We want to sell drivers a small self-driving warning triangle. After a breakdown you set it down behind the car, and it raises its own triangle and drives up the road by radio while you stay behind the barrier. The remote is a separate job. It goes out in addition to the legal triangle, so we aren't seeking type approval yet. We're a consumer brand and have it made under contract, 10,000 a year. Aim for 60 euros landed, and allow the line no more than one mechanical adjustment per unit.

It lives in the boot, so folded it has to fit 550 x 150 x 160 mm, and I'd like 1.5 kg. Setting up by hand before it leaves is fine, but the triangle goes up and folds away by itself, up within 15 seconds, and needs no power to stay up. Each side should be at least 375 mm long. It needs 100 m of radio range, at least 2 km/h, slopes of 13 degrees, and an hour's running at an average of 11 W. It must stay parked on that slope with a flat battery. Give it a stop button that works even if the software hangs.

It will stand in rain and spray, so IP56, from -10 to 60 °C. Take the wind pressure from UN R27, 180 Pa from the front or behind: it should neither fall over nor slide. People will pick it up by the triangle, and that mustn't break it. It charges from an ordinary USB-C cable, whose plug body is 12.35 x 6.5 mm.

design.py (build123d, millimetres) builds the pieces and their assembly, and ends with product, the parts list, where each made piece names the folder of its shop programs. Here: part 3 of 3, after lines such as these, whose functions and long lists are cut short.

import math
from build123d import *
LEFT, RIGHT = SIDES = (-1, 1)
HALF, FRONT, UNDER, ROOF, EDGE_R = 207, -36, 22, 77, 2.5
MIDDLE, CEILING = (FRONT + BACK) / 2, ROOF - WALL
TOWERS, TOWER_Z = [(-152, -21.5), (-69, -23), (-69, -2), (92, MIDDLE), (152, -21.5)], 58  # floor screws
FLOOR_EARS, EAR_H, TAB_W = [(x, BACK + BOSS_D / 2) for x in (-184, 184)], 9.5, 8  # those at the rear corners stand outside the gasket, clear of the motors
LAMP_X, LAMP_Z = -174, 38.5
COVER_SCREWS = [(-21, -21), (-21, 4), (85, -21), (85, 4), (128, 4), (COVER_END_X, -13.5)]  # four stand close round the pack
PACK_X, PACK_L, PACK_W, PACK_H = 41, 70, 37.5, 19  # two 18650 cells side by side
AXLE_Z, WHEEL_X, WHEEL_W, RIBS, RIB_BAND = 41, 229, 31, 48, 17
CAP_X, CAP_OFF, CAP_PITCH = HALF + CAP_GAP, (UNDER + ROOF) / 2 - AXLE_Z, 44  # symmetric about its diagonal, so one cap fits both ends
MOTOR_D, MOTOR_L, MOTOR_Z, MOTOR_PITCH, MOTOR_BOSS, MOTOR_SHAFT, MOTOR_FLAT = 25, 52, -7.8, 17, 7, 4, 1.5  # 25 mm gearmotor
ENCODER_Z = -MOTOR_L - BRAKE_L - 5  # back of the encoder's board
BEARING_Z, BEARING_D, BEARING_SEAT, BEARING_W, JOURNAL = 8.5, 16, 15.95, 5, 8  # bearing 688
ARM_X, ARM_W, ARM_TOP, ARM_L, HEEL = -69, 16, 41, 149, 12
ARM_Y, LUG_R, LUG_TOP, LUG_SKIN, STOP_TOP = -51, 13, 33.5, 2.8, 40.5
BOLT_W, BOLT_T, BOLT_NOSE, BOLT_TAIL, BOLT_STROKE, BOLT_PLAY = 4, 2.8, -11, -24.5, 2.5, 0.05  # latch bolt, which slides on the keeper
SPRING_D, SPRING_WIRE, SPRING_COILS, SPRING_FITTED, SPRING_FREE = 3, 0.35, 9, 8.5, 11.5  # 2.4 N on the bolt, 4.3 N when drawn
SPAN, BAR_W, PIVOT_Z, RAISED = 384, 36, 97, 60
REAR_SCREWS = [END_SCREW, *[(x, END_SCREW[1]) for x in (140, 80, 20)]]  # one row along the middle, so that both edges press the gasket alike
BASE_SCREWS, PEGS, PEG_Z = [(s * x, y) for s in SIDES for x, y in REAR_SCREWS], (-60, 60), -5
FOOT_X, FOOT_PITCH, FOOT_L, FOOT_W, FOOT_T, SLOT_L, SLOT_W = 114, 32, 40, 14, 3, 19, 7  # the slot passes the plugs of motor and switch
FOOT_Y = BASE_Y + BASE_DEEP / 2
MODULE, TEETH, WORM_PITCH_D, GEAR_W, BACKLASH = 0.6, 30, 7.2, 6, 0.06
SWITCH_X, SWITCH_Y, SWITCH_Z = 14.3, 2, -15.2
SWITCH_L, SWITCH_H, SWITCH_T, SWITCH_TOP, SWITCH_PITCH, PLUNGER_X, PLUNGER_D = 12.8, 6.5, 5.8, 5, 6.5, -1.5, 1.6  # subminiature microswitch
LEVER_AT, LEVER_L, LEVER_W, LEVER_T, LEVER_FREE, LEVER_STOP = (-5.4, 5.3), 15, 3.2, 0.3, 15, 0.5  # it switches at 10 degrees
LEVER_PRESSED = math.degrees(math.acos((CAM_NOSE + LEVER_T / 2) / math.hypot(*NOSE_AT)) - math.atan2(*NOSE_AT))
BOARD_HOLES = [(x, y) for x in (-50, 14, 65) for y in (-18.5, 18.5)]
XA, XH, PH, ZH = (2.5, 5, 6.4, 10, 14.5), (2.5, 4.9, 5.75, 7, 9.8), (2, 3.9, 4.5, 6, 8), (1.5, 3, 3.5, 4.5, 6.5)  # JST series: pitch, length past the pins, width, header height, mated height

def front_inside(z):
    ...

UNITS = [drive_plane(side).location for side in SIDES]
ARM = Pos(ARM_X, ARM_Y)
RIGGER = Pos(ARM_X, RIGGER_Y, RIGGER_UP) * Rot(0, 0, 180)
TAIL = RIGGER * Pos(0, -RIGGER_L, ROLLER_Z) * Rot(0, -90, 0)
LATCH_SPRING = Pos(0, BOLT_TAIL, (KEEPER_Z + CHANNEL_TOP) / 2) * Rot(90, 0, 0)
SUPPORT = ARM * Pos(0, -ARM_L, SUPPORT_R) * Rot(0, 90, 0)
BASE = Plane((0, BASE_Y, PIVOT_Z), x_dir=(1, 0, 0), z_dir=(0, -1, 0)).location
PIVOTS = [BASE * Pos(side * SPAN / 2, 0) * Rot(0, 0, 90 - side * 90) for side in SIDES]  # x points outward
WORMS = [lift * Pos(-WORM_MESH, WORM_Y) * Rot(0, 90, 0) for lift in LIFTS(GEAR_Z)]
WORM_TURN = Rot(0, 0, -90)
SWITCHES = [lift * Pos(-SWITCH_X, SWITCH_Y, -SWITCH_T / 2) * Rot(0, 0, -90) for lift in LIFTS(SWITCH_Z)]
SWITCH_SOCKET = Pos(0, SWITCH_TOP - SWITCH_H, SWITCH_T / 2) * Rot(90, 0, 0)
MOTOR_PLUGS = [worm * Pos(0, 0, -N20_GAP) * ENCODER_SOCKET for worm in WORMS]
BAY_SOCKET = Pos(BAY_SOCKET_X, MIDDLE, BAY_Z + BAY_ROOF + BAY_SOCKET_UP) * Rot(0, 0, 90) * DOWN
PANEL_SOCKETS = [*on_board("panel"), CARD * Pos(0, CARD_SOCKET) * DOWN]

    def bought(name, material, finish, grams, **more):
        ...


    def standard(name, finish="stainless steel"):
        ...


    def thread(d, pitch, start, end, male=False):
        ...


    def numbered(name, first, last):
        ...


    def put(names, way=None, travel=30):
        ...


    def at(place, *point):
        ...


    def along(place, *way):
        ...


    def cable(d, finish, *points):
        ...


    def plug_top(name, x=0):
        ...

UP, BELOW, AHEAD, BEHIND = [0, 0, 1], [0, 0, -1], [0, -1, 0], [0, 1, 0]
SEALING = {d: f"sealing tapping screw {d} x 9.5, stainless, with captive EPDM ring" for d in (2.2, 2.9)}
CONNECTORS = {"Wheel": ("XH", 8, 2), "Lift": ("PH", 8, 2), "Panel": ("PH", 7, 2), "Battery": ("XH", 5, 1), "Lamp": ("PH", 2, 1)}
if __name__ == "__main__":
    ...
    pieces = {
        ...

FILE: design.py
        "Tolerance ring": bought("tolerance ring 8 x 9 x 5, slips at 1.3 N m", "stainless steel 301", "stainless steel", 0.25),
        "Battery pack": bought("lithium-ion battery pack 2S 18650, 7.4 V 2 Ah, with protection board and thermistor 68k B4150", "lithium cells in heat-shrink", "blue plastic", 95),
        "Shaft seal": bought("rotary shaft seal 10 x 18 x 4, nbr", "rubber", "black rubber", 1.5),
        "Pivot bush": bought("flanged plain bush 8 x 10 x 4, flange 15, plastic", "filled pa6 with solid lubricant", "dark grey plastic", 0.3),
        **{name: bought(SEALING[d], "stainless steel", "stainless steel", grams, threads=[thread(d, -pitch, [0, 0, 0], [0, 0, -9.5], True)])
           for name, d, pitch, grams in (("Floor screw", 2.9, 1.3, 0.85), ("Cover screw", 2.9, 1.3, 0.85), ("Rear screw", 2.2, 0.99, 0.7))},
        "Screw seal": bought(SEALING[2.9], "rubber EPDM", "black rubber", 0.02), "Rear screw seal": bought(SEALING[2.2], "rubber EPDM", "black rubber", 0.02),
        "Vent membrane": bought("self-adhesive ePTFE vent membrane 8 mm", "ePTFE", "white plastic", 0.02),
        **{f"{name} {part}": bought(f"JST {series} {poles}-pole {kind}", "PA66", "white plastic", round(0.1 * poles, 1))
           for name, (series, poles, _) in CONNECTORS.items() for part, kind in (("socket", "header"), ("plug", "crimp housing"))},
        **{name: standard("TAPPING 2.9x9.5") for name in ("Board screw", "Cap screw", "Bracket screw", "Outrigger screw", "Floor corner screw")}, "Outrigger spigot screw": standard("TAPPING 4.8x13"),
        "Motor screw with thread lock": standard("ISO7045 M3x5"), "Triangle screw with nylon patch": standard("ISO7045 M3x10"),
        "Wheel screw with nylon patch": standard("ISO7380 M4x10"), "Wheel washer": standard("ISO7089 M4"),
        "Adapter set screw with thread lock": standard("ISO4026 M3x3"), "Worm set screw with thread lock": standard("ISO4026 M2x3"),
        "Bearing inner ring": standard("BEARING 688"), "Bearing outer ring": standard("BEARING 688"),
        "Pivot clip": standard("DIN6799 4"), "Pivot O-ring": standard("ORING 8x1.2", "black rubber"),
        "Spigot screw with nylon patch": standard("ISO7380 M5x12"), "Keeper screw with nylon patch": standard("ISO7045 M3x8"),
        "Axle screw": standard("ISO7380 M5x25"), "Axle washer": standard("ISO7089 M5"), "Axle nut": standard("ISO7040 M5"),
    }
    for name, piece in pieces.items():
        if "folder" in piece:
            piece["folder"] = name.lower().replace(" ", "_")

    bodies = {"chassis": ["Housing-1"],
              "arm": ["Arm-1", "Spigot screw with nylon patch-1", "Keeper screw with nylon patch-1"], "outrigger": ["Outrigger-1", "Outrigger spigot screw-1", "Outrigger screw-1"],
              "support wheel": ["Support hub-1", "Support tyre-1"], "tail wheel": ["Tail wheel-1"]}
    # The lenses are welded by ultrasound, and their energy directors are not drawn; pads, gaskets and vent are self-adhesive
    joins = [["Lens-3", "Bottom bar-1", "weld"], ["Apex pin-1", "Right bar-1", "press"], ["Support tyre-1", "Support hub-1", "overmould"],
             ["Light pipe-1", "Housing-1", "glue"], ["Light pipe-2", "Housing-1", "glue"], ["Port plug-1", "Housing-1", "press"], ["Running lamp-1", "Housing-1", "glue"],
             ["Vent membrane-1", "Floor-1", "glue"], ["Battery pad-1", "Battery cover-1", "glue"], ["Battery pad-2", "Floor-1", "glue"], ["Cover gasket-1", "Battery cover-1", "glue"],
             ["Floor gasket-1", "Floor-1", "glue"], ["Rear gasket-1", "Bottom bar-1", "glue"], ["Bay socket-1", "Floor-1", "snap"], ["Pack plug-1", "Bay socket-1", "press"]]
    sockets = [(name, k) for name, (_, _, count) in CONNECTORS.items() for k in range(1, count + 1)]
    for name, k in sockets:
        joins += [[f"{name} socket-{k}", "Panel board-1" if (name, k) == ("Panel", 2) else "Main board-1", "solder"], [f"{name} plug-{k}", f"{name} socket-{k}", "press"]]
    joints, followers, springs = [], [], []
    stops = [{"joint": "left bar", "at": 0, "between": ["Left bar-1", "Apex pin-1"]}, {"joint": "right bar", "at": 0, "between": ["Right bar-1", "Stop screw-1"]}]
    for k, (body, place, wheel, axle) in enumerate((("arm", ARM, "support wheel", SUPPORT), ("outrigger", RIGGER, "tail wheel", TAIL)), 1):
        latch, bolt, keeper, seats = f"{body} latch", f"Latch bolt-{k}", f"Arm keeper-{k}", place * LATCH_SPRING
        bodies[body] += [keeper, *[f"{name}-{k}" for name in ("Latch spring", "Axle sleeve", "Axle screw", "Axle washer", "Axle nut")]]
        bodies[latch] = [bolt]
        joints += [{"name": f"{body} fold", "type": "hinge", "on": "chassis", "moves": body, "at": at(place, 0, 0, LUG_TOP), "axis": UP, "range": [0, 90], "after": {latch: BOLT_STROKE},
                    "holds_by": [bolt, f"Notch plate-{k}"], "lifted": body == "arm"},
                   {"name": latch, "type": "slide", "on": body, "moves": latch, "at": at(seats, 0, 0, 0), "axis": along(place, 0, -1, 0), "range": [0, BOLT_STROKE]},
                   {"name": wheel, "type": "hinge", "on": body, "moves": wheel, "at": at(axle, 0, 0, 0), "axis": [1, 0, 0]}]
        springs += [{"copy": f"Latch spring-{k}", "from": [body, at(seats, 0, 0, SPRING_FITTED)], "to": [latch, at(seats, 0, 0, 0)]}]
        stops += [{"joint": f"{body} fold", "at": angle, "between": [f"{body.capitalize()}-1", "Housing-1"]} for angle in (0, 90)]
        stops += [{"joint": latch, "at": end, "between": [bolt, keeper]} for end in (0, BOLT_STROKE)]
    couples, drives, units, clutches, lifts = [], [], [], [], []

    # Battery rail, 7.4 V, 6.5 A with both wheels stalled, from the pack through the socket of its bay, a lead with slack for lifting the floor off, and a 7 A fuse; USB-C gives 5 V, 1.7 A to the charger.
    # Motor rail, 7.4 V, through the soft-starting main switch, which follows a flip-flop: a pulse of the controller sets it, and the stop key clears it. Each motor has a DRV8231,
    #   limited to 3 A at the wheels and 0.3 A at the lifts; the duty keeps the motors at 6 V. The lifts run only while the robot stands, and their worms lock.
    #   Both brake coils, 0.15 A each, hang on this rail, and a MOSFET pulses them to 6 V only while the robot drives. Parked, stopped by the key or with a flat pack,
    #   their springs hold each wheel with 0.47 N m, which is more than its tyre grips.
    # Logic rail, 3.3 V, 0.6 A, from a converter: controller with radio, which the power key wakes, gyro and lamps; the four encoders only while the main switch is closed.
    # Each wheel lead carries a motor pair, its brake and its encoder; each lift lead forks into a plug for motor and encoder, and one for the switch, which tells that the bar is nearly up:
    #   the right bar then runs on until it stalls on its stop screw, and the left bar on the apex pin. The apex counts as closed only at the left encoder's count that was stored when the screw was set.
    # The panel lead carries both keys and both lamps. Each lead is drawn as one or two round bundles
    cables = []

    for k, (side, hand) in enumerate(zip(SIDES, ("left", "right")), 1):
        out, back, unit, worm, bar = [side, 0, 0], [-side, 0, 0], UNITS[k - 1], WORMS[k - 1], f"{hand.capitalize()} bar-1"
        shaft = f"{hand.capitalize()} shaft-1"
        own = lambda *names: [f"{name}-{k}" for name in names]
        pair = lambda name: numbered(name, 2 * k - 1, 2 * k)
        bodies[f"{hand} wheel"] = own("Wheel motor shaft", "Hex adapter", "Adapter set screw with thread lock", "Bearing inner ring", "Adapter clip", "Wheel hub", "Tyre", "Wheel washer", "Wheel screw with nylon patch")
        bodies[f"{hand} bar"] = [bar, shaft, *own("Lens", "Worm wheel", "Tolerance ring", "Switch cam", "Pivot clip")] + ["Apex pin-1"] * (side == RIGHT)
        bodies[f"{hand} worm"] = own("Worm", "Worm set screw with thread lock", "Lift motor shaft")
        bodies[f"{hand} lever"] = own("Switch lever")
        joins += [[*own("Tyre", "Wheel hub"), "press"], [*own("Bearing outer ring", "End cap"), "press"], [*own("Bearing inner ring", "Hex adapter"), "press"], [*own("Shaft seal", "End cap"), "press"],
                  [*own("Adapter clip", "Hex adapter"), "snap"], [*own("Pivot clip"), shaft, "snap"], [*own("Lens"), bar, "weld"], [bar, shaft, "overmould"], [*own("Pivot bush"), "Bottom bar-1", "press"],
                  [*own("Cap gasket", "End cap"), "glue"], [*own("Roof seal"), "Housing-1", "glue"], [*own("Key cap"), "Housing-1", "snap"], [*own("Switch plug", "Switch socket"), "press"], [*own("Lift motor plug", "Lift motor"), "press"]]
        joins += [[*own("Tolerance ring"), shaft, "press"], [*own("Tolerance ring", "Worm wheel"), "press"]]
        joints += [{"name": f"{hand} wheel", "type": "hinge", "on": "chassis", "moves": f"{hand} wheel", "at": at(unit, 0, 0, BEARING_Z), "axis": [1, 0, 0]},
                   {"name": f"{hand} bar", "type": "hinge", "on": "chassis", "moves": f"{hand} bar", "at": at(PIVOTS[k - 1], 0, 0, 0), "axis": [0, -side, 0],
                    **({"range": [0, RAISED]} if side == LEFT else {"range": [0, RAISED - 4], "after": {"left bar": RAISED}})},
                   {"name": f"{hand} worm", "type": "hinge", "on": "chassis", "moves": f"{hand} worm", "at": at(worm, 0, 0, 0), "axis": out},
                   {"name": f"{hand} switch", "type": "hinge", "on": "chassis", "moves": f"{hand} lever", "at": at(SWITCHES[k - 1], *LEVER_AT, SWITCH_T / 2), "axis": along(SWITCHES[k - 1], 0, 0, -1),
                    "range": [LEVER_PRESSED - LEVER_FREE, LEVER_PRESSED - LEVER_STOP]}]
        followers += [{"joint": f"{hand} switch", "between": own("Switch lever", "Switch cam"), "toward": -1}]
        couples += [{"follows": f"{hand} worm", "drive": f"{hand} bar", "ratio": -TEETH, "between": own("Worm", "Worm wheel")}]
        drives += [{"joint": f"{hand} wheel", "by": own("Wheel motor", "Wheel motor shaft"), "rated": 0.1, "peak": 0.26, "speed": 1050, "brake": True},
                   {"joint": f"{hand} bar", "by": own("Lift motor", "Lift motor shaft"), "rated": 0.3, "peak": 0.6, "speed": 15}]
        # The bearing is pressed in by its outer ring, and a sleeve backs its inner ring from inside the cap while the adapter goes through
        units += [{"group": f"{hand} motor", "steps": [put(own("Wheel motor", "Wheel motor shaft", "Wheel brake")), put(own("Motor bracket"), out), put(pair("Motor screw with thread lock"), out)]},
                  {"group": f"{hand} drive", "steps": [put(own("End cap")), put(own("Bearing inner ring", "Bearing outer ring"), out), put(own("Shaft seal"), out), put(own("Hex adapter"), out), put(own("Adapter clip"), back),
                                                       put(f"@{hand} motor", back), put(pair("Bracket screw"), back, 80),
                                                       put(own("Adapter set screw with thread lock"), along(unit, -1, 0, 0)), put(own("Cap gasket"), back, 80)]},
                  put(f"@{hand} drive", out, 90), put(numbered("Cap screw", 4 * k - 3, 4 * k), out)]
        clutches += [{"group": f"{hand} worm wheel", "steps": [put(own("Worm wheel")), put(own("Tolerance ring"), AHEAD)]}, put(f"@{hand} worm wheel", BEHIND)]
        lifts += [{"group": f"{hand} worm drive", "steps": [put(own("Lift motor", "Lift motor shaft")), put(own("Worm"), out), put(own("Worm set screw with thread lock"), along(worm * WORM_TURN, 1, 0, 0))]},
                  put(own("Switch cam"), BEHIND), put(own("Pivot clip"), BELOW, 6.5), put(own("Thrust plate"), BEHIND),
                  {"put": [f"@{hand} worm drive"], "path": [[-0.1 if side == RIGHT else -0.04, 2.5, 0], [0, 30, 0]]},  # follows the slant of the wheel's teeth
                  put(own("Limit switch", "Switch lever", "Switch socket"), BEHIND)]

        wheel_plug, lift_plug, switch_plug = plug_top(f"{hand} wheel"), plug_top(f"{hand} lift", 2 * side), plug_top(f"{hand} lift", -6 * side)
        cables += [cable(3.6, "black rubber", (wheel_plug, BELOW), ((wheel_plug[0] + side * 11, wheel_plug[1], 42.5), out), *[((ARM_X + x, 6.2, 42), out) for x in (12, -12) if side == LEFT],
                         ((side * 112, 9.7, AXLE_Z), out), ((side * (CAP_X + MOTOR_Z + ENCODER_Z), 9.7, AXLE_Z), out))]
        motor_end, switch_end = at(MOTOR_PLUGS[k - 1], 0, 0, ZH[4]), at(SWITCHES[k - 1] * SWITCH_SOCKET, 0, 0, PH[4])
        over_boss = at(BASE, side * REAR_SCREWS[1][0], REAR_SCREWS[1][1] + 4.5, SWITCH_Z)
        for d, plug, x, lane, level, way in ((2.6, lift_plug, FOOT_X + 4, -19.5 - 4 * side, 46, [((side * (FOOT_X + 4), FOOT_Y, 83), UP), ((side * (FOOT_X + 13), *motor_end[1:]), out), (motor_end, out)]),
                                             (1.6, switch_plug, FOOT_X - 4, -15.5 - 4 * side, 43, [((side * (FOOT_X - 4), FOOT_Y, 88), UP), (over_boss, out), (switch_end, out)])):
            cables += [cable(d, "grey rubber", (plug, BELOW), ((plug[0] + side * 12, plug[1], level), out), ((side * (68 + 10 * side), lane, level), out), ((side * (88 + 5 * side), lane, level), out),
                             ((side * x, FOOT_Y, 68), UP), *way)]
    for way, colour in zip(SIDES, ("red rubber", "black rubber")):
        lamp_plug, panel_plug, battery_plug = plug_top("lamp", way), plug_top("panel", -3 * way), plug_top("battery", 3.75 * way)
        cables += [cable(1.2, colour, (lamp_plug, BELOW), ((lamp_plug[0] - 12, -21, 42 - way), [-1, 0, 0]), ((-56, -14.6, 39 - way), [-1, 0, 0]), ((-140, -14.6, 34 - way), [-1, 0, 0]),
                         ((-163, -14.6, 35 - way), [-1, 0, 0]), ((LAMP_X + 1.25 * way, front_inside(LAMP_Z) + 5, LAMP_Z), AHEAD)),
                   cable(2, "grey rubber", (panel_plug, BELOW), ((panel_plug[0] + 13, -28.5, 43 + 1.3 * way), [1, 0, 0]), ((95, -28, 43 + 1.3 * way), [1, 0, 0]), ((146, -11, 57 + 1.3 * way), [1, 0, 0]),
                         ((166, -7, 58 + 1.3 * way), [1, 0, 0]), (at(PANEL_SOCKETS[1], 3 * way, 0, PH[4]), AHEAD)),
                   cable(2, colour, (battery_plug, BELOW), ((battery_plug[0] - 9, -25.5, 45.5 - 1.2 * way), [-1, 0, 0]), ((-16, -25.5, 46.5 - 1.2 * way), [-1, 0, 0]), ((-24 - 2 * way, -17, 49), BEHIND),
                         ((-12, MIDDLE + 3.75 * way, 51), [1, 0, 0]), (at(BAY_SOCKET, 3.75 * way, 0, 0), BELOW)),
                   cable(2, colour, (at(BAY_SOCKET, 3.75 * way, 0, XA[4]), BELOW), ((PACK_X - PACK_L / 2, MIDDLE + 3.75 * way, UNDER), [1, 0, 0]))]

    # The worm wheels are pressed on against the bare hubs, before the lenses cover these
    sealed = lambda name, seal, count, first=1: numbered(name, 1, count) + numbered(seal, first, first + count - 1)
    order = [put("Housing-1"), put(["Light pipe-1", "Light pipe-2", "Running lamp-1"], BEHIND, 12),
             {"group": "right bar", "steps": [put("Right shaft-1"), put("Right bar-1", AHEAD), put("Apex pin-1", AHEAD)]},
             {"group": "left bar", "steps": [put("Left shaft-1"), put("Left bar-1", AHEAD)]},
             {"group": "triangle", "steps": [put("Bottom bar-1"), put("Lens-3", AHEAD), put(numbered("Pivot O-ring", 1, 2), AHEAD), put(numbered("Pivot bush", 1, 2), AHEAD),
                                             put("Stop screw-1", UP), put("@right bar", AHEAD, 40),
                                             {**put("@left bar", AHEAD, 45), "turn": {"at": at(PIVOTS[0], 0, 0, 0), "axis": BEHIND, "angle": 10}},
                                             *clutches, put(numbered("Lens", 1, 2), AHEAD), *lifts, put(numbered("Triangle bracket", 1, 2), BEHIND), put("Rear gasket-1", BEHIND)]},
             put(numbered("Roof seal", 1, 2), UP), put("@triangle", UP), put(numbered("Triangle screw with nylon patch", 1, 4), BELOW, 60),
             *[{"put": [f"{name}-{k}"], "path": [[-5 * side, 0, 0], [0, 30, 0]]} for name in ("Lift motor plug", "Switch plug") for k, side in enumerate(SIDES, 1)],
             put(["Left rear cover-1", "Right rear cover-1"], BEHIND), put(sealed("Rear screw", "Rear screw seal", len(BASE_SCREWS)), BEHIND),
             {"group": "panel", "steps": [put("Panel board-1"), put("Panel socket-2", BEHIND), put("Panel plug-2", BEHIND)]}, put("@panel", BELOW, 60), put(numbered("Key cap", 1, 2), AHEAD),
             {"group": "controller", "steps": [put("Main board-1"), put([f"{name} socket-{k}" for name, k in sockets if (name, k) != ("Panel", 2)], BELOW)]},
             put("@controller", BELOW, 60), put(numbered("Board screw", 1, len(BOARD_HOLES)), BELOW, 60), *units,
             put([f"{name} plug-{k}" for name, k in sockets if (name, k) != ("Panel", 2)], BELOW, 50), put("Port plug-1", BEHIND),
             {"group": "floor", "steps": [put("Floor-1"), put(["Floor gasket-1", "Vent membrane-1", "Bay socket-1"], UP, 40), put("Battery pad-2", BELOW)]},
             put("@floor", BELOW, 40), put(sealed("Floor screw", "Screw seal", len(TOWERS)), BELOW, 50), put(numbered("Floor corner screw", 1, len(FLOOR_EARS)), BELOW),
             put("Pack plug-1", BELOW), put("Battery pack-1", BELOW),
             {"group": "cover", "steps": [put("Battery cover-1"), put(["Battery pad-1", "Cover gasket-1"], UP)]},
             put("@cover", BELOW), put(sealed("Cover screw", "Screw seal", len(COVER_SCREWS), len(TOWERS) + 1), BELOW),
             {"group": "support wheel", "steps": [put("Support hub-1"), {"put": ["Support tyre-1"], "in_place": "poured"}, put("Axle sleeve-1", [1, 0, 0])]},
             {"group": "arm", "steps": [put("Arm-1"), put("@support wheel", [1, 0, 0]),
                                        put("Axle screw-1", [-1, 0, 0]), put("Axle washer-1", [1, 0, 0]), put("Axle nut-1", [1, 0, 0])]},
             {"group": "tail wheel", "steps": [put("Tail wheel-1"), put("Axle sleeve-2", [1, 0, 0])]},
             {"group": "outrigger", "steps": [put("Outrigger-1"), put("@tail wheel", BELOW), put("Axle screw-2", [-1, 0, 0]), put("Axle washer-2", [1, 0, 0]), put("Axle nut-2", [1, 0, 0])]},
             put("@arm", UP), put("@outrigger", UP, 70), *[put(numbered(name, 1, 2), BELOW) for name in ("Notch plate", "Latch bolt", "Latch spring", "Arm keeper")],
             put(["Spigot screw with nylon patch-1", "Keeper screw with nylon patch-1", "Outrigger spigot screw-1", "Outrigger screw-1"], BELOW)]
    for k, side in enumerate(SIDES, 1):
        out = [side, 0, 0]
        order += [{"group": f"wheel {k}", "steps": [put(f"Wheel hub-{k}"), put(f"Tyre-{k}", out, 40)]}, put(f"@wheel {k}", out, 40), put(f"Wheel washer-{k}", out), put(f"Wheel screw with nylon patch-{k}", out)]

    product = {
        "name": "Self-driving warning triangle robot", "yearly": 10000, "pieces": pieces, "bodies": bodies, "joins": joins, "joints": joints,
        "stops": stops, "couples": couples, "followers": followers, "springs": springs, "drives": drives,
        "rolls": {"along": AHEAD, "wheels": [["left wheel", "Tyre-1"], ["right wheel", "Tyre-2"], ["support wheel", "Support tyre-1"]]},
        "cables": cables, "order": order,
        "show": [{"move": {"left bar": RAISED}, "seconds": 0.7}, {"move": {"right bar": RAISED - 4}, "seconds": 0.7},
                 {"move": {"arm latch": BOLT_STROKE, "outrigger latch": BOLT_STROKE}, "seconds": 0.2}, {"move": {"arm fold": 90, "outrigger fold": 90}, "seconds": 0.6},
                 {"move": {"arm fold": 0, "outrigger fold": 0}, "seconds": 0.6}, {"move": {"arm latch": 0, "outrigger latch": 0}, "seconds": 0.2},
                 {"move": {"roll": 250}, "seconds": 1.1}, {"move": {"right bar": 0}, "seconds": 0.7}, {"move": {"left bar": 0}, "seconds": 0.7}, {"move": {"roll": 0}, "seconds": 1.1}],
        "spec": {"grams": 1500, "volts": 7.4, "watts": 11, "run_hours": 1, "ip": 56, "use": "outdoor", "celsius": [-10, 60]},
    }
